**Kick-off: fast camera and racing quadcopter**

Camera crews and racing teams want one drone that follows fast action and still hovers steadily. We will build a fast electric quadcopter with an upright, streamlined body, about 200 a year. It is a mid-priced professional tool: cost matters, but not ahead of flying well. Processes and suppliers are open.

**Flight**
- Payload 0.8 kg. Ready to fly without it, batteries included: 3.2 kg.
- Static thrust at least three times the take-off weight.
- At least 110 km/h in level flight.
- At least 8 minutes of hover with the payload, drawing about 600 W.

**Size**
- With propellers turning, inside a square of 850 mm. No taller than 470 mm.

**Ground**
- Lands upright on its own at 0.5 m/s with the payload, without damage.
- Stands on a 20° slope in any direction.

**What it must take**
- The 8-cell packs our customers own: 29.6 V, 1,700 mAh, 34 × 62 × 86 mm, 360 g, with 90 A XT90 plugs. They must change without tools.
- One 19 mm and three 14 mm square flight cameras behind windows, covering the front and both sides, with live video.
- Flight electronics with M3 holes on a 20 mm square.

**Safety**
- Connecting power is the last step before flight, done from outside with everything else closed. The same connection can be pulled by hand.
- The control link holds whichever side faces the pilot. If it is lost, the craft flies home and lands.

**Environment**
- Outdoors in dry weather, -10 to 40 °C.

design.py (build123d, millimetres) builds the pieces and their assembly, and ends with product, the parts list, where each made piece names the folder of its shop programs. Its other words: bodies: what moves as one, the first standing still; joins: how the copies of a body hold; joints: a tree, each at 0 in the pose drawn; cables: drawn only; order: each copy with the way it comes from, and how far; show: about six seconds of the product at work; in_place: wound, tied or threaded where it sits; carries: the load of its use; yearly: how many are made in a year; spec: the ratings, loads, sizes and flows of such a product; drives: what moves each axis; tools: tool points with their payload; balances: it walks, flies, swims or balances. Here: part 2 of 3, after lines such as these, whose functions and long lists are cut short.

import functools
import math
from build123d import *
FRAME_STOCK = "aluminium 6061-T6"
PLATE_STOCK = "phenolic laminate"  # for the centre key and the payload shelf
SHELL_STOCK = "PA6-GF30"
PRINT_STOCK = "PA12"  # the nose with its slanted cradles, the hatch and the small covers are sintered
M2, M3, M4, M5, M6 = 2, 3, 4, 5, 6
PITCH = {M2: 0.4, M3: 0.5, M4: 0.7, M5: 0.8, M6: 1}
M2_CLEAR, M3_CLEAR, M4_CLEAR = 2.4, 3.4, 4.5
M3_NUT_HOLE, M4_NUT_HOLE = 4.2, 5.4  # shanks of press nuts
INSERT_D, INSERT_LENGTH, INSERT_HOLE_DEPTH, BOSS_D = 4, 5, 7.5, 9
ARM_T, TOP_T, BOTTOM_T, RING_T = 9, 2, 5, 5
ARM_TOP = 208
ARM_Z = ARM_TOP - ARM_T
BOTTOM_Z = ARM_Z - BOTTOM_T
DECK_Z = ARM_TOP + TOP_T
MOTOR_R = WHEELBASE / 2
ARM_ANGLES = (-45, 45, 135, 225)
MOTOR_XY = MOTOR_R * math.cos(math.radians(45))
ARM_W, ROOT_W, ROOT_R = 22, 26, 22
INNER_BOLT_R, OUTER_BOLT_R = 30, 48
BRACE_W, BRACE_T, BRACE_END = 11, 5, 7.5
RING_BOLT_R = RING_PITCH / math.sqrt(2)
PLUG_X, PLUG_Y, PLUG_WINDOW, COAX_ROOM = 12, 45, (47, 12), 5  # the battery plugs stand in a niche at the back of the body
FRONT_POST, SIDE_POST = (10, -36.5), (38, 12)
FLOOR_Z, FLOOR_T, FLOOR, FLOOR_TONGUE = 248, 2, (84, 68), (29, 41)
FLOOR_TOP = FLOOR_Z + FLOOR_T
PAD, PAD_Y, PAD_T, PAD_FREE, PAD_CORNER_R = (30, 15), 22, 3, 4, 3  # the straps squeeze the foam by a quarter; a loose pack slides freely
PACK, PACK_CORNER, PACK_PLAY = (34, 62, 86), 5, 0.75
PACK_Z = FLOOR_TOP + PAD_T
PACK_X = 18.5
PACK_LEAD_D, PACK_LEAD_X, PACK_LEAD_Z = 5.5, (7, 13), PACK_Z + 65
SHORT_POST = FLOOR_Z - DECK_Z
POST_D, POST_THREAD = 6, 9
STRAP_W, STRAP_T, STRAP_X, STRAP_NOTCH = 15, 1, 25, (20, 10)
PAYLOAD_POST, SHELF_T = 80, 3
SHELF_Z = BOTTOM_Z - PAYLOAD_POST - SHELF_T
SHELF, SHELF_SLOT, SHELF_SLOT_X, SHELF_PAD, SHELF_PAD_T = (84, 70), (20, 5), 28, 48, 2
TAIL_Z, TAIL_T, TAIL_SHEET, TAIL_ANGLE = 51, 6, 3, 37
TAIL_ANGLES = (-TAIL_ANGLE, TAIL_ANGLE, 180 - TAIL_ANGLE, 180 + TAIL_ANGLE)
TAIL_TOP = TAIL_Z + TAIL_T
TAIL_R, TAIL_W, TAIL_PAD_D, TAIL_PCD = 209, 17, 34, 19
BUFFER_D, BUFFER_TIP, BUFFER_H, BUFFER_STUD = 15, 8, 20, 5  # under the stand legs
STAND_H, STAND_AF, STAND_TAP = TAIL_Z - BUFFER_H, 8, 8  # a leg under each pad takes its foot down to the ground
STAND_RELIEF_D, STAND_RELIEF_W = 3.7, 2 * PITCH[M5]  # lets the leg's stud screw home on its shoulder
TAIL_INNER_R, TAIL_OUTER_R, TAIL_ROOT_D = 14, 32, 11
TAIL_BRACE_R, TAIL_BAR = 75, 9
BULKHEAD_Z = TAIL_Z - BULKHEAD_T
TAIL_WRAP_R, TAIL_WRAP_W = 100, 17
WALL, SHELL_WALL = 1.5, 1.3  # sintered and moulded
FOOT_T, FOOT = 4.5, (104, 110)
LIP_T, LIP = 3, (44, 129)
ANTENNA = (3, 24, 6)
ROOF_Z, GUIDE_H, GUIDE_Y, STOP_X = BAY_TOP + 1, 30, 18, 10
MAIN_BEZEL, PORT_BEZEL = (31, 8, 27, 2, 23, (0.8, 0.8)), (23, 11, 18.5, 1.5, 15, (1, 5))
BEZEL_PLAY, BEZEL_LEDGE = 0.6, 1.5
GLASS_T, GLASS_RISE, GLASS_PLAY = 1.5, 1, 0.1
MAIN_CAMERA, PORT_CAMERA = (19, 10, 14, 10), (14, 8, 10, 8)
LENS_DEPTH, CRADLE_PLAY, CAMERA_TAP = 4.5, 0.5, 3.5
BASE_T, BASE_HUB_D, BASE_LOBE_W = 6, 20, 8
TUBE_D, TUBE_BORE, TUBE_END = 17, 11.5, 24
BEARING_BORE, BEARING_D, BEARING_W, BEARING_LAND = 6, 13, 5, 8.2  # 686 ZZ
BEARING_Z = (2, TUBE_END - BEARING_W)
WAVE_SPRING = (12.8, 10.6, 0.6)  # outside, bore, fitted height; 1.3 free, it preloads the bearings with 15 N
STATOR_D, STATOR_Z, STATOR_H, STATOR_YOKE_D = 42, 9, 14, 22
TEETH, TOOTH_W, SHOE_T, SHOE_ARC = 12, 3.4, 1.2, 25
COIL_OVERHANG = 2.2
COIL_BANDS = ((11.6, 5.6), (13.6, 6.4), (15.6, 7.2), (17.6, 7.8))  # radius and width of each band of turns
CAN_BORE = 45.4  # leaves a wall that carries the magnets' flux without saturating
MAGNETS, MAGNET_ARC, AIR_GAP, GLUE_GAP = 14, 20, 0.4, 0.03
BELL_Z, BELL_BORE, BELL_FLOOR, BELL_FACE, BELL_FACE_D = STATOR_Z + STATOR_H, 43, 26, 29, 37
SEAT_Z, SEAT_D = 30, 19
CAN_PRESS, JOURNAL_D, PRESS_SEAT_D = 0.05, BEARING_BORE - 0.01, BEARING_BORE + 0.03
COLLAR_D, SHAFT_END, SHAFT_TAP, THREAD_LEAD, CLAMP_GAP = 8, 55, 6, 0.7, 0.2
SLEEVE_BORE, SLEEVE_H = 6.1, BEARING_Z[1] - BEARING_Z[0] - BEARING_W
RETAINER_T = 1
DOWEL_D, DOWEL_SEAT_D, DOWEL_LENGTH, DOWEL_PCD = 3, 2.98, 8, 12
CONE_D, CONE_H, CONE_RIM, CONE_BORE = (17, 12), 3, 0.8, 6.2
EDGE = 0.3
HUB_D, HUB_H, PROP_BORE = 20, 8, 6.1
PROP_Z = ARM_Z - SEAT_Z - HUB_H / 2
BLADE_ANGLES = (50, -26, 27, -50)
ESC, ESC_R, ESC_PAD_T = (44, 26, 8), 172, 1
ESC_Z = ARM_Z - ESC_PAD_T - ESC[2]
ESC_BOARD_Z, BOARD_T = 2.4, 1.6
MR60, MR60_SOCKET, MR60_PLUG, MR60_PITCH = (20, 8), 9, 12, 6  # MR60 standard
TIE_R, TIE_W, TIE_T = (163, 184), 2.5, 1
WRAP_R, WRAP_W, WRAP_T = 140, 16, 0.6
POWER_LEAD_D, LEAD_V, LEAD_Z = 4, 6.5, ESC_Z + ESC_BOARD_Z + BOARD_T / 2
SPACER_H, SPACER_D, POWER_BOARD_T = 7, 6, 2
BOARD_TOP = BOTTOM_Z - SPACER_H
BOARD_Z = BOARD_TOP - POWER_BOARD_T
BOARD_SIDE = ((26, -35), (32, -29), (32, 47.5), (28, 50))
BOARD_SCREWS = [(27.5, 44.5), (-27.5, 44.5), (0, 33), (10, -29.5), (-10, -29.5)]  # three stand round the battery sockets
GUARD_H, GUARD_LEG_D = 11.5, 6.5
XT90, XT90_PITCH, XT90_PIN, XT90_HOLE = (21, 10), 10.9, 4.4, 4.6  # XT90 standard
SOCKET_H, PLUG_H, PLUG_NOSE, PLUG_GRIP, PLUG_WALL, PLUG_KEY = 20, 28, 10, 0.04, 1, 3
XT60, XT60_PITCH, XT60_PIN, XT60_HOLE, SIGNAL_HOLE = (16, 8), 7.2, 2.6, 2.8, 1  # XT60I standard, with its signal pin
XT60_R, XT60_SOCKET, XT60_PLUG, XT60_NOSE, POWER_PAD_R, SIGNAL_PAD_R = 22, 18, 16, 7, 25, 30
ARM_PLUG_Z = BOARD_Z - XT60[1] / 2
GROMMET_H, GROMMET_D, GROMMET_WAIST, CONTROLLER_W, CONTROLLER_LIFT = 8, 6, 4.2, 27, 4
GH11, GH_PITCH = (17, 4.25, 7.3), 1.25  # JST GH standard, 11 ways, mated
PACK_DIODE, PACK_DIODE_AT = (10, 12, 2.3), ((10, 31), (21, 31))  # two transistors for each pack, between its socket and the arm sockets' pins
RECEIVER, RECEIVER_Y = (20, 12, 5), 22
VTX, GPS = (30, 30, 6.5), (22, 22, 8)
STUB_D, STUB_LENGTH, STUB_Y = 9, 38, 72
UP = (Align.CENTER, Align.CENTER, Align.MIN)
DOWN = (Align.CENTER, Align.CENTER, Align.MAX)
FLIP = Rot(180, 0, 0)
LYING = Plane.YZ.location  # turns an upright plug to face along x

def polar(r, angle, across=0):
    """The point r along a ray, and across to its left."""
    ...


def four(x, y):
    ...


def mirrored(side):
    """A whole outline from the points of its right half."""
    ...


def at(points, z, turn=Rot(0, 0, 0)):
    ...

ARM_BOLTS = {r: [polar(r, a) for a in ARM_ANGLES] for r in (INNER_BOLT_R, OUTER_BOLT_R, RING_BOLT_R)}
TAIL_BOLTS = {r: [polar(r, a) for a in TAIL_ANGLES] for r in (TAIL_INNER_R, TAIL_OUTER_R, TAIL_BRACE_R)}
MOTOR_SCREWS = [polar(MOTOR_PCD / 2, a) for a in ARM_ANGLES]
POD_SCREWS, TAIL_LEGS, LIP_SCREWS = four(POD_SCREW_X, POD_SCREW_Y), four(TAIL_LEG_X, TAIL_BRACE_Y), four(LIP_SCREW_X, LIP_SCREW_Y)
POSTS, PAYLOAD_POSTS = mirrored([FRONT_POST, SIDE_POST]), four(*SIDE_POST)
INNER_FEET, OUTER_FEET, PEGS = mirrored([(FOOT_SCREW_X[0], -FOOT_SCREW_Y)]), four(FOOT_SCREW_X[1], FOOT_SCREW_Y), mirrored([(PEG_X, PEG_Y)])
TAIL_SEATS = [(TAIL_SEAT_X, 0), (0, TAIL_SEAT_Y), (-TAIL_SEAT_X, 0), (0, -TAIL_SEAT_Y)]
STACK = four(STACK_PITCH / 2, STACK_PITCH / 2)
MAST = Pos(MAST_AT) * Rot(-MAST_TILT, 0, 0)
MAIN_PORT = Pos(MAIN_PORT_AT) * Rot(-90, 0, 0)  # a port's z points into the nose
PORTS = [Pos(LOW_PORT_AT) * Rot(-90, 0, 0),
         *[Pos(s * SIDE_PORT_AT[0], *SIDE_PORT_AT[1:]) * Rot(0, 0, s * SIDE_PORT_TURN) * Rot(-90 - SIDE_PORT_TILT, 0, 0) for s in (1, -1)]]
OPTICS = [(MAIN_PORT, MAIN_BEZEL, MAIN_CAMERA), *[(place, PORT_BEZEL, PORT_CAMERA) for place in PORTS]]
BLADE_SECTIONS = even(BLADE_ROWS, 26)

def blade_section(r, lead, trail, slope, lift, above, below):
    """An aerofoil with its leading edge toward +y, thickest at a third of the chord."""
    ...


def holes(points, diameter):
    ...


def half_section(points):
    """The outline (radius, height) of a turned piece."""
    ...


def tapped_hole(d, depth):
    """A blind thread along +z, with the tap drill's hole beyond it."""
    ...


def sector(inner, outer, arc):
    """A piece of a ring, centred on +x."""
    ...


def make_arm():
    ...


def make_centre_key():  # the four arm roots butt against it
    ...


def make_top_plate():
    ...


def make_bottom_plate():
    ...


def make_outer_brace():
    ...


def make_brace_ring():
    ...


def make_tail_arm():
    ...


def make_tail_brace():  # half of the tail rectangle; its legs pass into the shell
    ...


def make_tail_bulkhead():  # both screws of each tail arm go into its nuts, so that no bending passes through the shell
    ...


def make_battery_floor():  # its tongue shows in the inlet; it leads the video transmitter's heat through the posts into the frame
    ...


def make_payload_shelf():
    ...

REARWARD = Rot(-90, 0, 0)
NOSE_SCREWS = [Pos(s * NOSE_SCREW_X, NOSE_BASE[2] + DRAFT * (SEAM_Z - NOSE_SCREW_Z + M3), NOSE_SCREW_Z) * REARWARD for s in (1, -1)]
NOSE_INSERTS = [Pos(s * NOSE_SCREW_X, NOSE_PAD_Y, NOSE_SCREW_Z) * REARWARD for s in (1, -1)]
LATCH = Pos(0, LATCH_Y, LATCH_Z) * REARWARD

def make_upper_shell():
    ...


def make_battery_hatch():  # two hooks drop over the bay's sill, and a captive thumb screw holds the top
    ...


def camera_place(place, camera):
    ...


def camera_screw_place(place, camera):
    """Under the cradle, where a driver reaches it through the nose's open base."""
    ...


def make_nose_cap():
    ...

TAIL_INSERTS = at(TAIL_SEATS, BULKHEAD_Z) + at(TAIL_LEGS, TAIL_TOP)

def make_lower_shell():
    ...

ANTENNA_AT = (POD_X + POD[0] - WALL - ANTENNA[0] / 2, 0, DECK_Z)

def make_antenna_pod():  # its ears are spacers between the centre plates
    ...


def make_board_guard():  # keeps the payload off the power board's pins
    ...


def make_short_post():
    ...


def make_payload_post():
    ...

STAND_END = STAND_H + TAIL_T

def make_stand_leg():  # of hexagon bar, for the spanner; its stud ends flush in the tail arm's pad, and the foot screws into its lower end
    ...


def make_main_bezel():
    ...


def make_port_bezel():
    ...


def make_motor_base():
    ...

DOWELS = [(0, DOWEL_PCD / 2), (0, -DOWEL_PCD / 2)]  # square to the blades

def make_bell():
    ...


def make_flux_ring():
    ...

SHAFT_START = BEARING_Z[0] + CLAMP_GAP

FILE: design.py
def make_shaft():
    journal, seat = JOURNAL_D / 2, PRESS_SEAT_D / 2
    with BuildPart() as shaft:
        revolve(half_section([(0, SHAFT_START), (journal - EDGE, SHAFT_START), (journal, SHAFT_START + EDGE), (journal, TUBE_END), (COLLAR_D / 2, TUBE_END), (COLLAR_D / 2, BELL_FLOOR),
                              (seat, BELL_FLOOR), (seat, SEAT_Z - EDGE), (M6 / 2, SEAT_Z), (M6 / 2, SHAFT_END - THREAD_LEAD), (M6 / 2 - THREAD_LEAD, SHAFT_END), (0, SHAFT_END)]), Axis.Z)
        with Locations((0, 0, SHAFT_START)):
            add(tapped_hole(M3, SHAFT_TAP), mode=Mode.SUBTRACT)
    return shaft.part


def make_bearing_spacer():  # the retaining screw clamps both inner rings on it
    return sleeve(COLLAR_D, SLEEVE_BORE, SLEEVE_H)


def make_cone_washer():
    with BuildPart() as washer:
        revolve(half_section([(CONE_BORE / 2, 0), (CONE_D[0] / 2, 0), (CONE_D[0] / 2, CONE_RIM), (CONE_D[1] / 2, CONE_H), (CONE_BORE / 2, CONE_H)]), Axis.Z)
    return washer.part


# Pads and the distribution board

def make_pack_pad():
    with BuildPart() as pad:
        with BuildSketch():
            RectangleRounded(*PAD, PAD_CORNER_R)
        extrude(amount=PAD_FREE)
    return pad.part


def make_payload_pad():
    with BuildPart() as pad:
        with BuildSketch():
            RectangleRounded(SHELF_PAD, SHELF_PAD, PAD_CORNER_R)
        extrude(amount=SHELF_PAD_T)
    return pad.part


def make_controller_pad():
    with BuildPart() as pad:
        with BuildSketch():
            RectangleRounded(ESC[0] - 2, ARM_W - 2, PAD_CORNER_R)
        extrude(amount=ESC_PAD_T)
    return pad.part


SOCKET_PINS = [[(s * (PLUG_X + k * XT90_PITCH / 2), PLUG_Y) for k in (-1, 1)] for s in (1, -1)]  # plus, minus
POWER_PADS = [[polar(POWER_PAD_R, a, side * XT60_PITCH / 2) for side in (1, -1)] for a in ARM_ANGLES]
SIGNAL_PADS = [polar(SIGNAL_PAD_R, a) for a in ARM_ANGLES]


def make_power_board():
    with BuildPart() as board:
        with BuildSketch() as outline:
            Polygon(*mirrored(BOARD_SIDE), align=None)
            fillet(outline.vertices(), 1.5)
            holes(BOARD_SCREWS, 3.2)
            holes([pin for pair in SOCKET_PINS for pin in pair], XT90_HOLE)
            holes([pad for pair in POWER_PADS for pad in pair], XT60_HOLE)
            holes(SIGNAL_PADS, SIGNAL_HOLE)
        extrude(amount=POWER_BOARD_T)
    return board.part


# Bought parts

def make_propeller_ccw():
    with BuildPart() as propeller:
        Cylinder(HUB_D / 2, HUB_H)
        with PolarLocations(0, 2):
            add(Solid.make_loft([blade_section(*row) for row in BLADE_SECTIONS]))
        Cylinder(PROP_BORE / 2, HUB_H, mode=Mode.SUBTRACT)
        with Locations(*DOWELS):
            Cylinder(DOWEL_D / 2 + 0.05, HUB_H, mode=Mode.SUBTRACT)
    return propeller.part


def make_propeller_cw():
    with BuildPart() as propeller:
        add(make_propeller_ccw())
        mirror(about=Plane.XZ, mode=Mode.REPLACE)
    return propeller.part


def socket_screw(d, length):  # ISO 4762
    head, key = {M2: (3.8, 1.5), M3: (5.5, 2.5), M4: (7, 3)}[d]
    with BuildPart() as screw:
        revolve(half_section([(0, -length), (0.39 * d, -length), (d / 2, -length + 0.12 * d), (d / 2, 0), (head / 2, 0), (head / 2, 0.9 * d), (head / 2 - 0.1 * d, d), (0, d)]), Axis.Z)
        with BuildSketch(Plane.XY.offset(d)):
            RegularPolygon(key / 2, 6, major_radius=False)
        extrude(amount=-0.55 * d, mode=Mode.SUBTRACT)
    return screw.part


def button_screw(d, length):  # ISO 7380
    head, high, key = 1.9 * d, 0.55 * d, {M3: 2, M4: 2.5}[d]
    with BuildPart() as screw:
        with BuildSketch(Plane.XZ):
            with BuildLine():
                Polyline((0.4 * d, high), (0, high), (0, -length), (0.39 * d, -length), (d / 2, -length + 0.12 * d), (d / 2, 0), (head / 2, 0), (head / 2, 0.15 * high))
                RadiusArc((head / 2, 0.15 * high), (0.4 * d, high), -1.1 * d)
            make_face()
        revolve(axis=Axis.Z)
        with BuildSketch(Plane.XY.offset(high)):
            RegularPolygon(key / 2, 6, major_radius=False)
        extrude(amount=-0.6 * high, mode=Mode.SUBTRACT)
    return screw.part


def sunk_screw(length):  # ISO 10642 M3
    with BuildPart() as screw:
        revolve(half_section([(0, -length), (1.2, -length), (M3 / 2, 0.3 - length), (M3 / 2, -1.86), (3.36, 0), (0, 0)]), Axis.Z)
        with BuildSketch():
            RegularPolygon(1, 6, major_radius=False)
        extrude(amount=-1.3, mode=Mode.SUBTRACT)
    return screw.part


def make_thumb_screw():
    with BuildPart() as screw:
        revolve(half_section([(0, -6), (1.2, -6), (M3 / 2, -5.7), (M3 / 2, 0), (3, 0), (3, 4), (5.7, 4), (6, 4.3), (6, 7.2), (5.7, 7.5), (0, 7.5)]), Axis.Z)
    return screw.part


def make_tail_foot():
    with BuildPart() as foot:
        Cone(BUFFER_TIP / 2, BUFFER_D / 2, BUFFER_H, align=DOWN)
        fillet(foot.edges().sort_by(Axis.Z)[0], 3)
        Cylinder(M5 / 2, BUFFER_STUD, align=UP)
    return foot.part


def make_video_antenna():
    with BuildPart() as antenna:
        Cylinder(STUB_D / 2, STUB_LENGTH, align=DOWN)
        fillet(antenna.edges().sort_by(Axis.Z)[0], 3)
        Cylinder(M6 / 2, BOTTOM_T, align=UP)
    return antenna.part


def press_nut(d):
    body, high, shank = {M3: (6.3, 1.5, M3_NUT_HOLE), M4: (7.9, 2, M4_NUT_HOLE)}[d]
    with BuildPart() as nut:
        revolve(half_section([(d / 2, -0.9), (shank / 2, -0.9), (shank / 2, 0), (body / 2, 0), (body / 2, high), (d / 2, high)]), Axis.Z)
    return nut.part


def lock_nut():  # ISO 7040 M6
    with BuildPart() as nut:
        with BuildSketch():
            RegularPolygon(5, 6, major_radius=False)
        extrude(amount=7)
        revolve(half_section([(M6 / 2, 0), (5, 0), (5.8, 0.62), (5.8, 4.58), (5, 5.2), (4.7, 5.2), (4, 7), (M6 / 2, 7)]), Axis.Z, mode=Mode.INTERSECT)
    return nut.part


def sleeve(d, bore, length, align=UP):
    with BuildPart() as piece:
        Cylinder(d / 2, length, align=align)
        Cylinder(bore / 2, length, align=align, mode=Mode.SUBTRACT)
    return piece.part


def rod(d, length, align=UP):
    with BuildPart() as piece:
        Cylinder(d / 2, length, align=align)
        chamfer(piece.edges().filter_by(GeomType.CIRCLE), d / 10)
    return piece.part


def make_outer_race():  # with balls and shields
    inner, outer, land = BEARING_LAND / 2 + 0.05, BEARING_D / 2, BEARING_D / 2 - 1.1
    with BuildPart() as race:
        revolve(half_section([(land, 0), (outer, 0), (outer, BEARING_W), (land, BEARING_W), (land, BEARING_W - EDGE), (inner, BEARING_W - EDGE), (inner, EDGE), (land, EDGE)]), Axis.Z)
    return race.part


def make_stator_core():
    with BuildPart() as core:
        with BuildSketch(Plane.XY.offset(STATOR_Z)):
            Circle(STATOR_YOKE_D / 2)
            with PolarLocations(0, TEETH):
                Rectangle(STATOR_D / 2 - SHOE_T / 2, TOOTH_W, align=(Align.MIN, Align.CENTER))
                add(sector(STATOR_D / 2 - SHOE_T, STATOR_D / 2, SHOE_ARC))
            Circle(TUBE_D / 2 + GLUE_GAP, mode=Mode.SUBTRACT)
        extrude(amount=STATOR_H)
    return core.part


LEAD_OUT_R, LEAD_OUT_Z = 20, 3


def make_winding():
    band = COIL_BANDS[1][0] - COIL_BANDS[0][0]
    with BuildPart(mode=Mode.PRIVATE) as coil:
        for k, (r, width) in enumerate(COIL_BANDS):
            with BuildSketch(Plane.YZ.offset(r)):
                with Locations((0, STATOR_Z + STATOR_H / 2)):
                    RectangleRounded(width, STATOR_H + 2 * COIL_OVERHANG - (0.8, 0, 0.3, 0.9)[k], width / 2 - 0.6)
                    Rectangle(TOOTH_W, STATOR_H, mode=Mode.SUBTRACT)
            extrude(amount=band - 0.2 * (k == 3))
    with BuildPart() as winding:
        with PolarLocations(0, TEETH):
            add(coil.part)
        with BuildSketch(Plane.XY.offset(STATOR_Z - COIL_OVERHANG + 0.1)):  # the wires that link the coils
            Circle(COIL_BANDS[0][0] + 1)
            Circle(BASE_HUB_D / 2 + 0.5, mode=Mode.SUBTRACT)
        extrude(amount=1.5)
        with Locations((-LEAD_OUT_R, 0, LEAD_OUT_Z - 1.5)):  # the sleeved ends of the three phases
            Box(5, 8.6, STATOR_Z - LEAD_OUT_Z, align=(Align.MIN, Align.CENTER, Align.MIN))
    return winding.part


def make_magnet():
    with BuildPart() as magnet:
        with BuildSketch(Plane.XY.offset(STATOR_Z)):
            add(sector(STATOR_D / 2 + AIR_GAP, CAN_BORE / 2 - GLUE_GAP, MAGNET_ARC))
        extrude(amount=STATOR_H)
    return magnet.part


def make_esc_case():
    with BuildPart() as case:
        Box(*ESC, align=UP)
        fillet(case.edges().filter_by(Axis.Z), 2)
        with BuildSketch(Plane.XY.offset(ESC_BOARD_Z)):
            Rectangle(*ESC[:2])
            Rectangle(ESC[0] - 8, ESC[1] - 8, mode=Mode.SUBTRACT)
        extrude(amount=BOARD_T, mode=Mode.SUBTRACT)
    return case.part


def make_esc_board():
    with BuildPart() as board:
        with BuildSketch(Plane.XY.offset(ESC_BOARD_Z)):
            RectangleRounded(ESC[0] + 2, ESC[1], 2)
            Rectangle(ESC[0] - 8, ESC[1] - 8, mode=Mode.SUBTRACT)
        extrude(amount=BOARD_T)
        with Locations(Pos(ESC[0] / 2 + 0.5, 0, ESC[2] / 2) * LYING):  # the motor's socket
            add(socket_body(MR60, MR60_SOCKET, XT60_NOSE))
    return board.part


def band(outline, thickness, width):
    """A closed band round an outline (y, z), with its width along x."""
    with BuildPart() as piece:
        with BuildSketch(Plane.YZ):
            Polygon(*outline, align=None)
            offset(amount=thickness)
            Polygon(*outline, align=None, mode=Mode.SUBTRACT)
        extrude(amount=width / 2, both=True)
    return piece.part


def make_cable_tie():
    side = [(ESC[1] / 2, 0), (ESC[1] / 2, ESC[2]), (ARM_W / 2, ARM_TOP - ESC_Z)]
    with BuildPart() as tie:
        add(band([*side, *[(-y, z) for y, z in reversed(side)]], TIE_T, TIE_W))
        with Locations((0, ESC[1] / 2 - 3, -TIE_T / 2)):
            Box(TIE_W + 2, 4.5, 4, align=DOWN)
    return tie.part


def make_arm_wrap():  # goes round the two power leads as well, and takes their pull off the solder
    r, z = POWER_LEAD_D / 2, LEAD_Z - ARM_Z
    side = [(LEAD_V + r / 2, z - r), (LEAD_V + r, z - r / 2), (ARM_W / 2, 0), (ARM_W / 2, ARM_T)]
    return band([*side, *[(-y, z) for y, z in reversed(side)]], WRAP_T, WRAP_W)


def make_tail_wrap():
    return band([(y, z + TAIL_T / 2) for y, z in four(TAIL_W / 2, TAIL_T / 2)], WRAP_T, TAIL_WRAP_W)


def make_pack():
    with BuildPart() as pack:
        Box(*PACK, align=UP)
        fillet(pack.edges().filter_by(Axis.Z), PACK_CORNER)
        chamfer(pack.faces().filter_by(Axis.Z).edges(), 1)
    return pack.part


def loop(width, bottom, top):
    return band([(width / 2, bottom), (width / 2, top), (-width / 2, top), (-width / 2, bottom)], STRAP_T, STRAP_W)


def make_strap():  # round one pack and the floor; it closes at the back
    return loop(PACK[1], 0, PACK_Z + PACK[2] - FLOOR_Z)


def make_payload_strap(over=0):  # drawn tight on the empty shelf, the upper one across the lower
    return loop(2 * SHELF_SLOT_X - SHELF_SLOT[1], -over, SHELF_T + SHELF_PAD_T + over)


def keyed(size, less=0.0):
    """A plug's section, with two corners cut off so that it mates one way only."""
    w, h, key = size[0] / 2 - less, size[1] / 2 - less, PLUG_KEY - 0.6 * less
    return Face(Wire.make_polygon([(-w, -h), (w - key, -h), (w, key - h), (w, h - key), (w - key, h), (-w, h)]))


def socket_body(size, length, nose):
    with BuildPart(mode=Mode.PRIVATE) as socket:
        extrude(keyed(size), amount=length)
        extrude(Pos(0, 0, length) * keyed(size, PLUG_WALL), amount=-nose, mode=Mode.SUBTRACT)
    return socket.part


def make_plug(size, length, nose):
    with BuildPart() as plug:
        extrude(keyed(size), amount=length)
        extrude(keyed(size, PLUG_WALL - PLUG_GRIP / 2), amount=-nose)
    return plug.part


def make_socket():
    with BuildPart() as socket:
        add(socket_body(XT90, SOCKET_H, PLUG_NOSE))
        with GridLocations(XT90_PITCH, 0, 2, 1):
            Cylinder(XT90_PIN / 2, POWER_BOARD_T + 1.5, align=DOWN)
    return socket.part


def make_arm_socket():  # lies under the power board and faces its arm
    with BuildPart() as socket:
        with Locations(Pos(XT60_R, 0, -XT60[1] / 2) * LYING):
            add(socket_body(XT60, XT60_SOCKET, XT60_NOSE))
        with Locations((POWER_PAD_R, XT60_PITCH / 2), (POWER_PAD_R, -XT60_PITCH / 2)):
            Cylinder(XT60_PIN / 2, POWER_BOARD_T + 1, align=UP)
        with Locations((SIGNAL_PAD_R, 0)):
            Cylinder(SIGNAL_HOLE / 2 - 0.1, POWER_BOARD_T + 1, align=UP)
    return socket.part


def make_flight_controller():
    with BuildPart() as controller:
        with BuildSketch():
            RectangleRounded(CONTROLLER_W, CONTROLLER_W, 3)
            holes(STACK, GROMMET_WAIST)
        extrude(amount=BOARD_T)
        with Locations((0, 0, BOARD_T)):  # processor, and a socket on each edge
            Box(9, 9, 1.2, align=UP)
            with PolarLocations(CONTROLLER_W / 2 - 2.5, 4):
                Box(5, 11, 3, align=UP)
        Box(*GH11, align=DOWN)  # the harness socket with its plug, in the top plate's slot
    return controller.part


def make_grommet():
    out, waist, above = GROMMET_D / 2, GROMMET_WAIST / 2, CONTROLLER_LIFT + BOARD_T
    with BuildPart() as grommet:
        revolve(half_section([(M3 / 2 + 0.05, 0), (out, 0), (out, CONTROLLER_LIFT), (waist, CONTROLLER_LIFT), (waist, above), (out, above), (out, GROMMET_H), (M3 / 2 + 0.05, GROMMET_H)]), Axis.Z)
    return grommet.part


def make_module(size, align=UP):
    with BuildPart() as module:
        Box(*size, align=align)
        fillet(module.edges().filter_by(Axis.Z), 1)
    return module.part


def make_video_transmitter():
    with BuildPart() as transmitter:
        with BuildSketch():
            RectangleRounded(*VTX[:2], 3)
            holes(STACK, M3_CLEAR)
        extrude(amount=VTX[2])
        with Locations((0, 4, VTX[2])):  # cooling fins
            with GridLocations(2.5, 0, 5, 1):
                Box(1, 18, 2, align=UP)
    return transmitter.part


def make_window(d):  # a dome of even thickness, which has no optical power
    with BuildPart() as glass:
        with BuildSketch(Plane.XZ):
            with BuildLine():
                TangentArc((0, -GLASS_RISE), (d / 2 - BEZEL_LEDGE, 0), tangent=(1, 0))
                Polyline((d / 2 - BEZEL_LEDGE, 0), (d / 2, 0), (d / 2, GLASS_T), (d / 2 - BEZEL_LEDGE, GLASS_T))
                TangentArc((0, GLASS_T - GLASS_RISE), (d / 2 - BEZEL_LEDGE, GLASS_T), tangent=(1, 0))
                Line((0, GLASS_T - GLASS_RISE), (0, -GLASS_RISE))
            make_face()
        revolve(axis=Axis.Z)
    return glass.part


def make_camera(side, depth, lens_d, lens):  # its lens is focused and locked by its own ring before it goes in
    with BuildPart() as camera:
        Box(side, side, depth, align=UP)
        fillet(camera.edges().filter_by(Axis.Z), 1.5)
        Cylinder(lens_d / 2, lens, align=DOWN)
        with Locations(Pos(0, side / 2, depth / 2) * REARWARD):
            Cylinder(M2 / 2, CAMERA_TAP, align=DOWN, mode=Mode.SUBTRACT)
    return camera.part


# Places
ARMS = [Rot(0, 0, a) for a in ARM_ANGLES]

TAILS = [Rot(0, 0, a) for a in TAIL_ANGLES]
SIDES = [Rot(0, 0, a) for a in (0, 180)]
AXES = [polar(MOTOR_R, a) for a in ARM_ANGLES]
STATORS = [arm * Pos(MOTOR_R, 0, ARM_Z) * FLIP for arm in ARMS]
ROTORS = [Pos(x, y, ARM_Z) * Rot(0, 0, a) * FLIP for (x, y), a in zip(AXES, BLADE_ANGLES)]
PROPS = [Pos(x, y, PROP_Z) * Rot(0, 0, a) for (x, y), a in zip(AXES, BLADE_ANGLES)]
PACKS = [Pos(s * PACK_X, 0, 0) for s in (1, -1)]
SOCKETS = [Pos(s * PLUG_X, PLUG_Y, BOARD_TOP) * side for s, side in zip((1, -1), SIDES)]
MOTOR_PLUG_R = ESC_R + ESC[0] / 2 + 0.5 + MR60_SOCKET


if __name__ == "__main__":
    arm, brace, tail_arm, tail_brace = make_arm(), make_outer_brace(), make_tail_arm(), make_tail_brace()
    short_post, payload_post, pod, stand_leg, foot = make_short_post(), make_payload_post(), make_antenna_pod(), make_stand_leg(), make_tail_foot()
    base, bell, ring, shaft, cone = make_motor_base(), make_bell(), make_flux_ring(), make_shaft(), make_cone_washer()
    core, winding, magnet, outer_race = make_stator_core(), make_winding(), make_magnet(), make_outer_race()
    inner_race, retainer = sleeve(BEARING_LAND, BEARING_BORE, BEARING_W), sleeve(COLLAR_D, 3.2, RETAINER_T)
    bearing_spacer, wave_spring = make_bearing_spacer(), sleeve(*WAVE_SPRING)
    dowel, prop_nut, cw, ccw = rod(DOWEL_D, DOWEL_LENGTH), lock_nut(), make_propeller_cw(), make_propeller_ccw()
    esc_case, esc_board, esc_pad, tie = make_esc_case(), make_esc_board(), make_controller_pad(), make_cable_tie()
    wrap, tail_wrap = make_arm_wrap(), make_tail_wrap()
    pack, pack_pad, strap, socket, plug = make_pack(), make_pack_pad(), make_strap(), make_socket(), make_plug(XT90, PLUG_H, PLUG_NOSE)
    arm_socket, arm_plug, motor_plug = make_arm_socket(), make_plug(XT60, XT60_PLUG, XT60_NOSE), make_plug(MR60, MR60_PLUG, XT60_NOSE)
    grommet, spacer, antenna = make_grommet(), sleeve(SPACER_D, 3.2, SPACER_H), make_module(ANTENNA, Align.CENTER)
    pack_diode = make_module(PACK_DIODE)
    port_bezel, window, port_camera = make_port_bezel(), make_window(PORT_BEZEL[4]), make_camera(*PORT_CAMERA)
    nut3, nut4, insert = press_nut(M3), press_nut(M4), sleeve(INSERT_D, M3, INSERT_LENGTH, DOWN)
    cap4 = {n: socket_screw(M4, n) for n in (14, 16, 20)}
    button3 = {n: button_screw(M3, n) for n in (6, 8, 10, 12, 25)}
    cap2, cap3, button4, sunk3 = socket_screw(M2, 4), socket_screw(M3, 16), button_screw(M4, 12), sunk_screw(8)
    assembly = Compound(children=[
        Pos(0, 0, BOTTOM_Z) * make_bottom_plate(),  # Bottom plate-1
        Pos(0, 0, ARM_Z) * make_centre_key(),  # Centre key-1
        Pos(0, 0, ARM_TOP) * make_top_plate(),  # Top plate-1
        Pos(0, 0, ARM_TOP) * make_brace_ring(),  # Brace ring-1
        *[place * Pos(0, 0, ARM_Z) * arm for place in ARMS],  # Arm
        *[Rot(0, 0, 90 * k) * Pos(0, -MOTOR_XY, ARM_TOP) * brace for k in range(4)],  # Outer brace
        *[place * cap4[16] for place in at(ARM_BOLTS[INNER_BOLT_R], DECK_Z)],  # Screw M4x16
        *[place * cap4[20] for place in at(ARM_BOLTS[OUTER_BOLT_R], DECK_Z)],  # Screw M4x20
        *[place * button4 for place in at(ARM_BOLTS[RING_BOLT_R], ARM_TOP + RING_T)],  # Button screw M4x12
        *[place * nut4 for place in at(ARM_BOLTS[OUTER_BOLT_R], BOTTOM_Z, FLIP)],  # Press nut M4
        *[place * Pos(MOTOR_R + x, y, ARM_TOP) * cap4[14] for place in ARMS for x, y in MOTOR_SCREWS[:2]],  # Screw M4x14
        *[place * Pos(MOTOR_R + x, y, ARM_TOP + BRACE_T) * cap4[20] for place in ARMS for x, y in MOTOR_SCREWS[2:]],  # Screw M4x20
        *[place * base for place in STATORS],  # Motor base
        *[place * core for place in STATORS],  # Stator core
        *[place * winding for place in STATORS],  # Stator winding
        *[place * Pos(0, 0, z) * outer_race for place in STATORS for z in BEARING_Z],  # Bearing outer ring
        *[place * Pos(0, 0, z) * inner_race for place in ROTORS for z in BEARING_Z],  # Bearing inner ring
        *[place * Pos(0, 0, BEARING_Z[0] + BEARING_W) * bearing_spacer for place in ROTORS],  # Bearing spacer
        *[place * Pos(0, 0, BEARING_Z[0] + BEARING_W) * wave_spring for place in STATORS],  # Wave spring
        *[place * shaft for place in ROTORS],  # Motor shaft
        *[place * bell for place in ROTORS],  # Motor bell
        *[place * ring for place in ROTORS],  # Flux ring
        *[place * Rot(0, 0, 360 * k / MAGNETS) * magnet for place in ROTORS for k in range(MAGNETS)],  # Magnet
        *[place * Pos(0, 0, BEARING_Z[0] - RETAINER_T) * retainer for place in ROTORS],  # Shaft washer
        *[place * Pos(0, 0, BEARING_Z[0] - RETAINER_T) * FLIP * button3[6] for place in ROTORS],  # Button screw M3x6
        *[place * Pos(x, y, BELL_FLOOR) * dowel for place in ROTORS for x, y in DOWELS],  # Drive dowel
        *[place * cw for place in PROPS[::2]],  # Propeller CW
        *[place * ccw for place in PROPS[1::2]],  # Propeller CCW
        *[place * Pos(0, 0, SEAT_Z + HUB_H) * cone for place in ROTORS],  # Cone washer
        *[place * Pos(0, 0, SEAT_Z + HUB_H + CONE_H) * prop_nut for place in ROTORS],  # Propeller nut
        *[place * Pos(ESC_R, 0, ARM_Z - ESC_PAD_T) * esc_pad for place in ARMS],  # Controller pad
        *[place * Pos(ESC_R, 0, ESC_Z) * esc_case for place in ARMS],  # Speed controller
        *[place * Pos(ESC_R, 0, ESC_Z) * esc_board for place in ARMS],  # Speed controller board
        *[place * Pos(MOTOR_PLUG_R, 0, ESC_Z + ESC[2] / 2) * LYING * motor_plug for place in ARMS],  # Motor plug
        *[place * Pos(r, 0, ESC_Z) * tie for place in ARMS for r in TIE_R],  # Cable tie
        *[place * Pos(WRAP_R, 0, ARM_Z) * wrap for place in ARMS],  # Arm wrap
        make_upper_shell(),  # Upper shell-1
        make_battery_hatch(),  # Battery hatch-1
        LATCH * Pos(0, 0, WALL) * make_thumb_screw(),  # Thumb screw-1
        make_nose_cap(),  # Nose cap-1
        make_lower_shell(),  # Lower shell-1
        *[place * pod for place in SIDES],  # Antenna pod
        *[place * Pos(ANTENNA_AT) * antenna for place in SIDES],  # Receiver antenna
        Pos(0, STUB_Y, BOTTOM_Z) * make_video_antenna(),  # Video antenna-1
        *[place * cap3 for place in at(POD_SCREWS, DECK_Z)],  # Screw M3x16
        MAIN_PORT * make_main_bezel(),  # Main bezel-1
        MAIN_PORT * Pos(0, 0, MAIN_BEZEL[3]) * make_window(MAIN_BEZEL[4]),  # Lens window-1
        camera_place(MAIN_PORT, MAIN_CAMERA) * make_camera(*MAIN_CAMERA),  # Main camera-1
        *[place * port_bezel for place in PORTS],  # Port bezel
        *[place * Pos(0, 0, PORT_BEZEL[3]) * window for place in PORTS],  # Port window
        *[camera_place(place, PORT_CAMERA) * port_camera for place in PORTS],  # Port camera
        *[camera_screw_place(place, camera) * cap2 for place, _, camera in OPTICS],  # Screw M2x4
        *[place * Pos(0, 0, TAIL_Z) * tail_arm for place in TAILS],  # Tail arm
        *[place * Pos(TAIL_R, 0, BUFFER_H) * stand_leg for place in TAILS],  # Stand leg
        *[place * Pos(TAIL_R, 0, BUFFER_H) * foot for place in TAILS],  # Tail foot
        *[place * Pos(0, 0, TAIL_TOP) * tail_brace for place in SIDES],  # Tail brace
        Pos(0, 0, BULKHEAD_Z) * make_tail_bulkhead(),  # Tail bulkhead-1
        *[place * Pos(TAIL_WRAP_R, 0, TAIL_Z) * tail_wrap for place in TAILS],  # Tail wrap
        *[place * sunk3 for place in at(TAIL_BOLTS[TAIL_BRACE_R], TAIL_TOP + TAIL_SHEET)],  # Countersunk screw M3x8
        *[place * short_post for place in at(POSTS, DECK_Z)],  # Short post
        Pos(0, 0, FLOOR_Z) * make_battery_floor(),  # Battery floor-1
        *[place * pack_pad for place in at(four(PACK_X, PAD_Y), FLOOR_TOP)],  # Pack pad
        *[place * Pos(0, 0, PACK_Z) * pack for place in PACKS],  # Battery pack
        *[Pos(s * STRAP_X, 0, FLOOR_Z) * strap for s in (1, -1)],  # Battery strap
        *[place * payload_post for place in at(PAYLOAD_POSTS, SHELF_Z + SHELF_T)],  # Payload post
        Pos(0, 0, SHELF_Z) * make_payload_shelf(),  # Payload shelf-1
        Pos(0, 0, SHELF_Z + SHELF_T) * make_payload_pad(),  # Payload pad-1
        Pos(0, 0, SHELF_Z) * make_payload_strap(),  # Payload strap-1
        Pos(0, 0, SHELF_Z) * Rot(0, 0, 90) * make_payload_strap(over=STRAP_T),  # Payload cross strap-1
        Pos(0, 0, BOARD_Z) * make_power_board(),  # Power board-1
        Pos(0, 0, BOARD_Z - GUARD_H) * make_board_guard(),  # Board guard-1
        *[place * spacer for place in at(BOARD_SCREWS, BOARD_TOP)],  # Board spacer
        *[place * pack_diode for place in at(mirrored(PACK_DIODE_AT), BOARD_TOP)],  # Pack diode
        *[place * socket for place in SOCKETS],  # Battery socket
        *[place * Pos(0, 0, SOCKET_H) * plug for place in SOCKETS],  # Battery plug
        *[place * Pos(0, 0, BOARD_Z) * arm_socket for place in ARMS],  # Arm socket
        *[place * Pos(XT60_R + XT60_SOCKET, 0, ARM_PLUG_Z) * LYING * arm_plug for place in ARMS],  # Arm plug
        Pos(0, 0, DECK_Z + CONTROLLER_LIFT) * make_flight_controller(),  # Flight controller-1
        *[place * grommet for place in at(STACK, DECK_Z)],  # Grommet
        Pos(0, RECEIVER_Y, DECK_Z) * make_module(RECEIVER),  # Receiver-1
        Pos(0, 0, FLOOR_Z) * FLIP * make_video_transmitter(),  # Video transmitter-1
        MAST * make_module(GPS),  # Satellite module-1
        *[place * nut3 for place in at(INNER_FEET + STACK, ARM_TOP, FLIP) + at(STACK, FLOOR_TOP)],  # Press nut M3
        *[place * nut3 for place in at(TAIL_BOLTS[TAIL_INNER_R] + TAIL_BOLTS[TAIL_OUTER_R], BULKHEAD_Z, FLIP)],  # Press nut M3
        *[place * insert for place in [*TAIL_INSERTS, *NOSE_INSERTS, LATCH]],  # Insert M3
        *[place * button3[6] for place in NOSE_SCREWS],  # Button screw M3x6
        *[place * button3[8] for place in at(INNER_FEET, DECK_Z + FOOT_T) + at(POSTS, ARM_TOP, FLIP) + at(POSTS, FLOOR_TOP)],  # Button screw M3x8
        *[place * button3[8] for place in at(TAIL_SEATS, TAIL_Z) + at(TAIL_LEGS, TAIL_TOP + TAIL_SHEET)],  # Button screw M3x8
        *[place * button3[8] for place in at(LIP_SCREWS, BOTTOM_Z - LIP_T, FLIP)],  # Button screw M3x8
        *[place * button3[10] for place in at(STACK, FLOOR_Z - VTX[2], FLIP) + at(PAYLOAD_POSTS, SHELF_Z, FLIP)],  # Button screw M3x10
        *[place * button3[12] for place in at(STACK, DECK_Z + GROMMET_H) + at(TAIL_BOLTS[TAIL_INNER_R] + TAIL_BOLTS[TAIL_OUTER_R], TAIL_TOP)],  # Button screw M3x12
        *[place * button3[12] for place in at(OUTER_FEET, DECK_Z + FOOT_T) + at(PAYLOAD_POSTS, ARM_Z)],  # Button screw M3x12
        *[place * button3[25] for place in at(BOARD_SCREWS, BOARD_Z - GUARD_H, FLIP)],  # Button screw M3x25
    ])


def copies(piece, first, last=None):
    return [f"{piece}-{n}" for n in range(first, (last or first) + 1)]


def joined(these, those, how):
    """Joins each of these to its partner among those, or all of them to one."""
    return [[a, those[k * len(those) // len(these)], how] for k, a in enumerate(these)]


def put(names, way=None, travel=30):
    return {"put": names, "from": list(way), "travel": travel} if way else {"put": names}


def wound(names):
    return {"put": names, "in_place": "wound"}


def made(folder, material, finish, **more):
    return {"folder": folder, "material": material, "finish": finish, **more}


def bought(name, finish, grams, **more):
    return {"bought": name, "finish": finish, "grams": grams, **more}


def standard(name, finish="blackened steel"):
    return {"bought": name, "finish": finish}


def thread(male, d, pitch, start, end):
    return {"male": male, "d": d, "pitch": pitch, "from": list(start), "to": list(end)}


def post_threads(length):
    return [thread(False, M3, PITCH[M3], (0, 0, 0), (0, 0, POST_THREAD)), thread(False, M3, PITCH[M3], (0, 0, length), (0, 0, length - POST_THREAD))]


def stud_thread(d, length):
    return [thread(True, d, PITCH[d], (0, 0, 0), (0, 0, length))]


def camera_thread(side, depth, *_):
    return [thread(False, M2, PITCH[M2], (0, side / 2, depth / 2), (0, side / 2 - CAMERA_TAP, depth / 2))]


def inward(place):
    return tuple(Plane(place).z_dir)


def outward(place):
    return tuple(-Plane(place).z_dir)


ABOVE, BELOW = (0, 0, 1), (0, 0, -1)
MATT, GLOSS, ANODISED = "#343436 anodised aluminium", "#1b1b1d paint", "#222224 anodised aluminium"
ROTOR_NAMES = [f"rotor {n}" for n in (1, 2, 3, 4)]
PROPELLERS = ["Propeller CW-1", "Propeller CCW-1", "Propeller CW-2", "Propeller CCW-2"]


def rotor_body(n):
    return [*[f"{piece}-{n}" for piece in ("Motor shaft", "Bearing spacer", "Motor bell", "Flux ring", "Shaft washer", "Button screw M3x6", "Cone washer", "Propeller nut")], PROPELLERS[n - 1],
            *copies("Magnet", MAGNETS * (n - 1) + 1, MAGNETS * n), *copies("Drive dowel", 2 * n - 1, 2 * n), *copies("Bearing inner ring", 2 * n - 1, 2 * n)]


def motor_steps(n):
    bearing = lambda k: [f"Bearing outer ring-{k}", f"Bearing inner ring-{k}"]
    return [{"group": f"bell {n}", "steps": [put([f"Motor bell-{n}"]), put([f"Motor shaft-{n}"], ABOVE, 40), put(copies("Drive dowel", 2 * n - 1, 2 * n), BELOW, 35),
                                             put([f"Flux ring-{n}"], ABOVE), put(copies("Magnet", MAGNETS * (n - 1) + 1, MAGNETS * n), ABOVE)]},
            {"group": f"motor {n}", "steps": [put([f"Motor base-{n}"]), put(bearing(2 * n), BELOW, 15), put([f"Stator core-{n}", f"Stator winding-{n}"], BELOW), put([f"@bell {n}"], BELOW),
                                              put([f"Bearing spacer-{n}"], ABOVE), put([f"Wave spring-{n}"], ABOVE, 15), put(bearing(2 * n - 1), ABOVE, 15),
                                              put([f"Shaft washer-{n}"], ABOVE, 10), put([f"Button screw M3x6-{n}"], ABOVE, 15)]},
            put([f"@motor {n}"], BELOW), put(copies("Screw M4x14", 2 * n - 1, 2 * n), ABOVE)]


def radial(angle):
    return (*polar(1, angle), 0)


def port_steps(n, place, bezel_copy, window_copy, camera_copy):
    return [put([camera_copy], outward(place), 40), put([f"Screw M2x4-{n}"], tuple(Plane(place).y_dir), 45),
            {"group": f"port {n}", "steps": [put([bezel_copy]), put([window_copy], outward(place), 10)]}, put([f"@port {n}"], outward(place), 20)]


def lead(d, finish, *stations):
    return {"d": d, "finish": finish, "through": [["frame", list(point), list(way)] for point, way in stations]}


def arm_lead(angle, d, *stations):
    """Stations along an arm: radius, offset to the left, height, and the way (outward, left, up)."""
    return lead(d, "black rubber", *[((*polar(r, angle, v), z), (*polar(way[0], angle, way[1]), way[2])) for r, v, z, way in stations])


def arm_leads(angle):
    """The leads to the power board sag, so that their plug can be drawn."""
    inboard, end, plug_end = (-1, 0, 0), ESC[0] / 2 + 1, XT60_R + XT60_SOCKET + XT60_PLUG
    phases = [arm_lead(angle, 2.5, (MOTOR_R - LEAD_OUT_R, 2.8 * k, ARM_Z - LEAD_OUT_Z, inboard), (238, 4.5 * k, ESC_Z + 1, (-1, 0.1 * k, 0)),
                       (MOTOR_PLUG_R + MR60_PLUG, MR60_PITCH * k, ESC_Z + ESC[2] / 2, inboard)) for k in (-1, 0, 1)]
    power = [arm_lead(angle, POWER_LEAD_D, (ESC_R - end, s * LEAD_V, LEAD_Z, inboard), (WRAP_R - WRAP_W / 2, s * LEAD_V, LEAD_Z, inboard), (90, s * 4.5, ARM_PLUG_Z - 1, (-1, 0, -0.1)),
                      (70, s * XT60_PITCH / 2, ARM_PLUG_Z, inboard), (plug_end, s * XT60_PITCH / 2, ARM_PLUG_Z, inboard)) for s in (1, -1)]
    signal = arm_lead(angle, 1.8, (ESC_R + 20, 0, ESC_Z, (-1, 0, -0.6)), (ESC_R + 5, 0, ESC_Z - 4, (-1, 0, -0.1)), (125, 0, ESC_Z - 8, (-1, 0, -0.1)),
                      (90, 0, ARM_PLUG_Z - 2, inboard), (70, 0, ARM_PLUG_Z, inboard), (plug_end, 0, ARM_PLUG_Z, inboard))
    return [*phases, *power, signal]


def pack_lead(colour, side, x, pin):
    """About 100 long, with a bow that takes up the plug's 10 of travel."""
    return lead(PACK_LEAD_D, f"{colour} rubber", ((side * x, PACK[1] / 2, PACK_LEAD_Z), (0, 1, 0)), ((side * x, PLUG_Y + 7, PACK_LEAD_Z - 19), (0, 0.2, -1)),
                (((side * x + pin[0]) / 2, PLUG_Y + 10, 280), BELOW), ((*pin, BOARD_TOP + SOCKET_H + PLUG_H), BELOW))


def down_the_front(x, y, z, end):
    """From above the roof, down between the front wall and the packs, through the floor, and back to a socket."""
    return [((x, y + 6, ROOF_Z + 7), (0, -1, 0)), ((x, y, ROOF_Z + 1), BELOW), ((x, y, max(z + 5.5, FLOOR_Z - 2)), BELOW), *[((x, y, z + 5.5), BELOW)] * (z < FLOOR_Z - 10),
            ((x, y + 5.5, z), (0, 1, 0)), ((x, end, z), (0, 1, 0))]


def camera_lead(place, camera, r, x):
    """With a turn of slack on the roof, so that the nose lifts far enough to unplug it at the camera."""
    back = camera_place(place, camera) * Pos(0, 0, camera[1])
    turn = [((u, v - 14, ROOF_Z + 17 - 2.2 * k), (*polar(0, a, -1), -0.12)) for k, a in enumerate((0, -90, 180, 90, 0)) for u, v in [polar(r, a)]]
    return lead(1.5, "black rubber", (tuple(back.position), inward(place)), (tuple((back * Pos(0, 0, 3)).position), inward(place)),
                ((r - 9, -3, ROOF_Z + 23), (0.6, 0.2, -1)), *turn, *down_the_front(x, FRONT_POST[1] + 1, VTX_SOCKET_Z, -VTX[1] / 2))


def centre_harness():
    """Eleven cores side by side, folded in the centre key so that either board comes away far enough to unplug them."""
    back, front, low, high = (0, 1, 0), (0, -1, 0), BOARD_TOP + GH11[2], DECK_Z + CONTROLLER_LIFT - GH11[2]
    r = (high - low) / 4
    fold = ((0, 0, ABOVE), (r, r, back), (11, r, back), (11 + r, 2 * r, ABOVE), (11, 3 * r, front), (r, 3 * r, front), (0, 4 * r, ABOVE))
    colours = ["white"] * 5 + ["black"] * 3 + ["red"] * 3
    return [lead(0.7, f"{colour} rubber", *[((k * GH_PITCH, y, low + z), way) for y, z, way in fold]) for k, colour in enumerate(colours, -5)]


def into_pod(side):
    z = DECK_Z - 1.2
    return lead(1.2, "grey rubber", ((side * RECEIVER[0] / 2, RECEIVER_Y, DECK_Z + 3.5), (side, -0.2, 0.3)), ((side * 20, 14, DECK_Z + 7), (side, -1, 0)), ((side * 38, 0, DECK_Z + 5), (side, 0, -0.3)),
                ((side * 51, 0, z), (side, 0, 0)), ((side * (ANTENNA_AT[0] - ANTENNA[0] / 2), 0, z), (side, 0, 0)))


def video_coax():
    x, gap = PLUG_WINDOW[0] / 2 + 0.7, ARM_Z + ARM_T / 2
    return lead(1.2, "grey rubber", ((VTX[0] / 2, 8, VTX_SOCKET_Z), (1, 0, 0)), ((x - 2, 16, VTX_SOCKET_Z - 9), (0.2, 0.8, -1)), ((x, PLUG_Y + 2.5, DECK_Z + 4), (0, 0.2, -1)), ((x, PLUG_Y + 3, ARM_TOP), BELOW),
                ((x, PLUG_Y + 8, gap), (0, 1, 0)), ((5, STUB_Y, gap), (-1, 0, 0)), ((0, STUB_Y, ARM_Z), BELOW))


VTX_SOCKET_Z = FLOOR_Z - VTX[2] / 2 - 1
SOCKET_Z = DECK_Z + CONTROLLER_LIFT + BOARD_T + 1.5
STATOR_NAME = "wound stator 4214, 12 slots, 380 KV, 29.6 V 45 A"
ESC_NAME = "brushless speed controller 60 A, 8S, with current limit, telemetry, 50 V capacitors, heat sinks and MR60 motor socket"
PROP_NAME = "balanced carbon propeller 14 x 10 inch, rated 10,000 rpm"

product = {
    "name": "Spear 2A rocket quadcopter",
    "yearly": 200,
    "pieces": {
        "Arm": made("arm", FRAME_STOCK, MATT),
        "Centre key": made("centre_key", PLATE_STOCK, "#343436 plastic"),
        "Top plate": made("top_plate", FRAME_STOCK, MATT),
        "Bottom plate": made("bottom_plate", FRAME_STOCK, MATT),
        "Outer brace": made("outer_brace", FRAME_STOCK, MATT),
        "Brace ring": made("brace_ring", FRAME_STOCK, MATT),
        "Tail arm": made("tail_arm", FRAME_STOCK, MATT, threads=[thread(False, M5, PITCH[M5], (TAIL_R, 0, 0), (TAIL_R, 0, TAIL_T))]),
        "Tail brace": made("tail_brace", FRAME_STOCK, MATT),
        "Tail bulkhead": made("tail_bulkhead", FRAME_STOCK, MATT),
        "Battery floor": made("battery_floor", FRAME_STOCK, MATT),
        "Payload shelf": made("payload_shelf", PLATE_STOCK, "#343436 plastic"),
        "Upper shell": made("upper_shell", SHELL_STOCK, GLOSS),
        "Battery hatch": made("battery_hatch", PRINT_STOCK, GLOSS),
        "Nose cap": made("nose_cap", PRINT_STOCK, GLOSS),
        "Lower shell": made("lower_shell", SHELL_STOCK, GLOSS),
        "Antenna pod": made("antenna_pod", PRINT_STOCK, "black plastic"),
        "Board guard": made("board_guard", PRINT_STOCK, "black plastic"),
        "Short post": made("short_post", "aluminium 7075-T6", ANODISED, threads=post_threads(SHORT_POST)),
        "Payload post": made("payload_post", "aluminium 7075-T6", ANODISED, threads=post_threads(PAYLOAD_POST)),
        "Stand leg": made("stand_leg", "aluminium 7075-T6", ANODISED, threads=[  # tightened to 2 N m
            thread(True, M5, PITCH[M5], (0, 0, STAND_END), (0, 0, STAND_H + STAND_RELIEF_W)), thread(False, M5, PITCH[M5], (0, 0, 0), (0, 0, STAND_TAP))]),
        "Main bezel": made("main_bezel", "aluminium 6061-T6", "#4a4a4e anodised aluminium"),
        "Port bezel": made("port_bezel", "aluminium 6061-T6", "#4a4a4e anodised aluminium"),
        "Motor base": made("motor_base", "aluminium 6061-T6", ANODISED),
        "Motor bell": made("motor_bell", "aluminium 6061-T6", "#7a4a30 anodised aluminium"),
        "Flux ring": made("flux_ring", "mild steel S235", "black paint"),
        "Motor shaft": made("motor_shaft", "stainless steel 303", "stainless steel"),
        "Bearing spacer": made("bearing_spacer", "aluminium 6061-T6", "aluminium"),
        "Cone washer": made("cone_washer", "aluminium 6061-T6", ANODISED),
        "Pack pad": made("pack_pad", "foam", "black rubber"),
        "Payload pad": made("payload_pad", "rubber EPDM", "black rubber"),
        "Controller pad": made("controller_pad", "rubber EPDM", "black rubber"),
        "Power board": made("power_board", "FR4", "green plastic"),
        "Propeller CW": bought(f"{PROP_NAME}, clockwise", "#2a2a2d plastic", 33),
        "Propeller CCW": bought(f"{PROP_NAME}, anticlockwise", "#2a2a2d plastic", 33),
        "Stator core": bought(STATOR_NAME, "#3a3d3a paint", 66, material="electrical steel M270-35A"),
        "Stator winding": bought(STATOR_NAME, "copper", 38, material="copper"),
        "Magnet": bought("arc magnet N45SH 14 x 8 x 1.3", "nickel", 1.03),
        "Bearing outer ring": standard("BEARING 686", "steel"),
        "Bearing inner ring": standard("BEARING 686", "steel"),
        "Wave spring": bought("bearing preload wave washer 12.8 x 10.6, 1.3 free, 15 N at 0.6", "steel", 0.05, material="stainless spring steel 301"),  # drawn flat
        "Shaft washer": bought("steel washer 3.2 x 8 x 1", "blackened steel", 0.3),
        "Drive dowel": standard("ISO2338 3x8", "steel"),
        "Propeller nut": standard("ISO7040 M6"),  # tightened to 3 N m; the dowels carry the torque
        "Speed controller": bought(ESC_NAME, "aluminium", 26),
        "Speed controller board": bought(ESC_NAME, "black plastic", 9),
        "Cable tie": bought("cable tie 2.5 x 150", "black plastic", 0.3, material="PA6", flexible=True),
        "Arm wrap": bought("fabric tape 16 mm", "#202022 rubber", 0.4, material="fabric", flexible=True),
        "Tail wrap": bought("fabric tape 17 mm", "#202022 rubber", 0.3, material="fabric", flexible=True),
        "Battery pack": bought("lithium-polymer pack 8S 29.6 V 1700 mAh 150C with balance lead", "#18181a plastic", 360),  # the balance lead isn't drawn
        "Battery strap": bought("hook-and-loop strap 15 x 400", "black rubber", 5, material="fabric", flexible=True),
        "Payload strap": bought("hook-and-loop strap 15 x 300", "black rubber", 4, material="fabric", flexible=True),
        "Payload cross strap": bought("hook-and-loop strap 15 x 320", "black rubber", 4, material="fabric", flexible=True),
        "Thumb screw": bought("captive knurled thumb screw M3 x 6", ANODISED, 1.5, threads=stud_thread(M3, -6)),
        "Tail foot": bought("conical rubber buffer 15 x 20 with M5 stud", "black rubber", 4, material="rubber NR", threads=stud_thread(M5, BUFFER_STUD)),
        "Pack diode": bought("power transistor 60 V, 0.75 milliohm, TOLL case, as ideal diode", "black plastic", 0.8),
        "Battery socket": bought("XT90 board socket 90 A", "black plastic", 7),
        "Battery plug": bought("XT90-S anti-spark plug 90 A", "black plastic", 9),
        "Arm socket": bought("XT60I right-angle board socket 60 A, with signal pin", "black plastic", 3.5),
        "Arm plug": bought("XT60I plug 60 A, with signal pin", "black plastic", 4),
        "Motor plug": bought("MR60 three-pole plug 60 A", "black plastic", 3.5),
        "Flight controller": bought("flight controller 20 x 20, 5 V 1.5 W, with gyroscope, accelerometer, barometer and return-to-home firmware", "#1c2c50 plastic", 7),
        "Grommet": bought("silicone damping grommet M3 x 8", "#3060b0 rubber", 0.2, material="silicone"),
        "Board spacer": bought("nylon spacer 3.2 x 6 x 7", "white plastic", 0.2, material="PA6"),
        "Receiver": bought("diversity radio receiver 2.4 GHz with two antenna inputs, 5 V 0.5 W", "black plastic", 3),
        "Video transmitter": bought("video transmitter 5.8 GHz with four camera inputs, heat sink and low-power mode while disarmed, 5 V 5 W", "aluminium", 18),
        "Satellite module": bought("satellite navigation module with patch antenna, ground plane and compass, 5 V 0.3 W", "#c8b89a plastic", 9),
        "Video antenna": bought("stub antenna 5.8 GHz with M6 bulkhead stud", "black plastic", 6, threads=stud_thread(M6, BOTTOM_T)),
        "Receiver antenna": bought("ceramic antenna 2.4 GHz", "#c8b89a plastic", 2),
        "Main camera": bought("micro flight camera 19 x 19 with M12 lens and lock ring, 5 V 1 W", "black plastic", 8, threads=camera_thread(*MAIN_CAMERA)),
        "Port camera": bought("nano flight camera 14 x 14 with M8 lens and lock ring, 5 V 0.5 W", "black plastic", 4, threads=camera_thread(*PORT_CAMERA)),
        "Lens window": bought("coated glass dome window 23 mm, no power", "#2c6a78 coated glass", 1.6, material="glass"),
        "Port window": bought("tinted glass dome window 15 mm, no power", "#55585a coated glass", 0.7, material="glass"),
        **{f"Screw {size}": standard(f"ISO4762 {size}") for size in ("M2x4", "M3x16", "M4x14", "M4x16", "M4x20")},
        **{f"Button screw {size}": standard(f"ISO7380 {size}") for size in ("M3x6", "M3x8", "M3x10", "M3x12", "M3x25", "M4x12")},
        "Countersunk screw M3x8": standard("ISO10642 M3x8"),
        "Press nut M3": standard("CLINCH M3", "zinc steel"),
        "Press nut M4": standard("CLINCH M4", "zinc steel"),
        "Insert M3": standard("INSERT M3x5", "brass"),
    },
    "bodies": {"frame": ["Bottom plate-1"], **{name: rotor_body(k + 1) for k, name in enumerate(ROTOR_NAMES)}},
    "joins": [  # every screw and stud in metal also takes medium thread locker, which is listed only where it turns
        *joined(copies("Press nut M4", 1, 4), ["Bottom plate-1"], "press"),
        *joined(copies("Press nut M3", 1, 6), ["Top plate-1"], "press"),
        *joined(copies("Press nut M3", 7, 10), ["Battery floor-1"], "press"),
        *joined(copies("Press nut M3", 11, 18), ["Tail bulkhead-1"], "press"),
        *joined(copies("Insert M3", 1, 8), ["Lower shell-1"], "press"),  # all inserts are knurled and set hot
        *joined(copies("Insert M3", 9, 10), ["Nose cap-1"], "press"),
        ["Insert M3-11", "Upper shell-1", "press"],

        *joined(copies("Bearing outer ring", 1, 8)[1::2], copies("Motor base", 1, 4), "glue"),  # retaining compound
        *joined(copies("Stator core", 1, 4), copies("Motor base", 1, 4), "glue"),
        *joined(copies("Motor shaft", 1, 4), copies("Motor bell", 1, 4), "press"),
        *joined(copies("Button screw M3x6", 1, 4), copies("Motor shaft", 1, 4), "glue"),  # thread locker
        *joined(copies("Flux ring", 1, 4), copies("Motor bell", 1, 4), "press"),  # with retaining compound; the finished rotor is balanced with putty
        *joined(copies("Drive dowel", 1, 8), copies("Motor bell", 1, 4), "press"),
        *joined(copies("Magnet", 1, 4 * MAGNETS), copies("Flux ring", 1, 4), "glue"),
        *joined(copies("Controller pad", 1, 4), copies("Arm", 1, 4), "glue"),
        *joined(copies("Cable tie", 1, 8), copies("Arm", 1, 4), "tie"),
        *joined(copies("Cable tie", 1, 8), copies("Speed controller", 1, 4), "tie"),
        *joined(copies("Arm wrap", 1, 4), copies("Arm", 1, 4), "glue"),
        *joined(copies("Tail wrap", 1, 4), copies("Tail arm", 1, 4), "glue"),
        *joined(copies("Receiver antenna", 1, 2), copies("Antenna pod", 1, 2), "glue"),
        *joined(["Main bezel-1", *copies("Port bezel", 1, 3)], ["Nose cap-1"], "glue"),
        *joined(["Lens window-1", *copies("Port window", 1, 3)], ["Main bezel-1", *copies("Port bezel", 1, 3)], "glue"),
        *joined(copies("Pack pad", 1, 4), ["Battery floor-1"], "glue"),
        ["Payload pad-1", "Payload shelf-1", "glue"],
        *joined(copies("Battery strap", 1, 2), copies("Battery pack", 1, 2), "tie"),  # all straps are closed by hook and loop
        *joined(copies("Battery strap", 1, 2), ["Battery floor-1"], "tie"),
        *joined(["Payload strap-1", "Payload cross strap-1"], ["Payload shelf-1"], "tie"),
        *joined(copies("Pack diode", 1, 4) + copies("Battery socket", 1, 2) + copies("Arm socket", 1, 4), ["Power board-1"], "solder"),
        *joined(copies("Battery plug", 1, 2), copies("Battery socket", 1, 2), "press"),  # plugs are held by their sprung contacts, and pulled by hand
        *joined(copies("Arm plug", 1, 4), copies("Arm socket", 1, 4), "press"),
        *joined(copies("Motor plug", 1, 4), copies("Speed controller board", 1, 4), "press"),
        ["Receiver-1", "Top plate-1", "glue"],  # this and the satellite module sit on double-sided tape
        ["Satellite module-1", "Upper shell-1", "glue"],
    ],
    "joints": [{"name": name, "type": "hinge", "on": "frame", "moves": name, "at": [x, y, PROP_Z], "axis": [0, 0, 1]} for name, (x, y) in zip(ROTOR_NAMES, AXES)],
    # 380 KV gives 0.025 N m an ampere: 28 A rated, 45 A peak. The controllers limit the speed to 8,500 rpm.
    # With the payload a rotor hovers at 4,300 rpm with 11 N and 0.26 N m; at the limit it gives 42 N for 1.0 N m and 41 A, in bursts. The packs and this pitch allow about 9 minutes and, before slip, 130 km/h.
    "drives": [{"joint": name, "by": [f"Stator core-{k + 1}", f"Flux ring-{k + 1}"], "rated": 0.7, "peak": 1.1, "speed": 8500 * 6, "brake": False} for k, name in enumerate(ROTOR_NAMES)],
    "tools": [{"on": "Payload shelf-1", "at": [0, 0, SHELF_Z + SHELF_T + SHELF_PAD_T], "payload_kg": 0.8}],
    "balances": True,
    "carries": [{"on": ["Payload shelf-1"], "newtons": 35}],  # the payload at full thrust
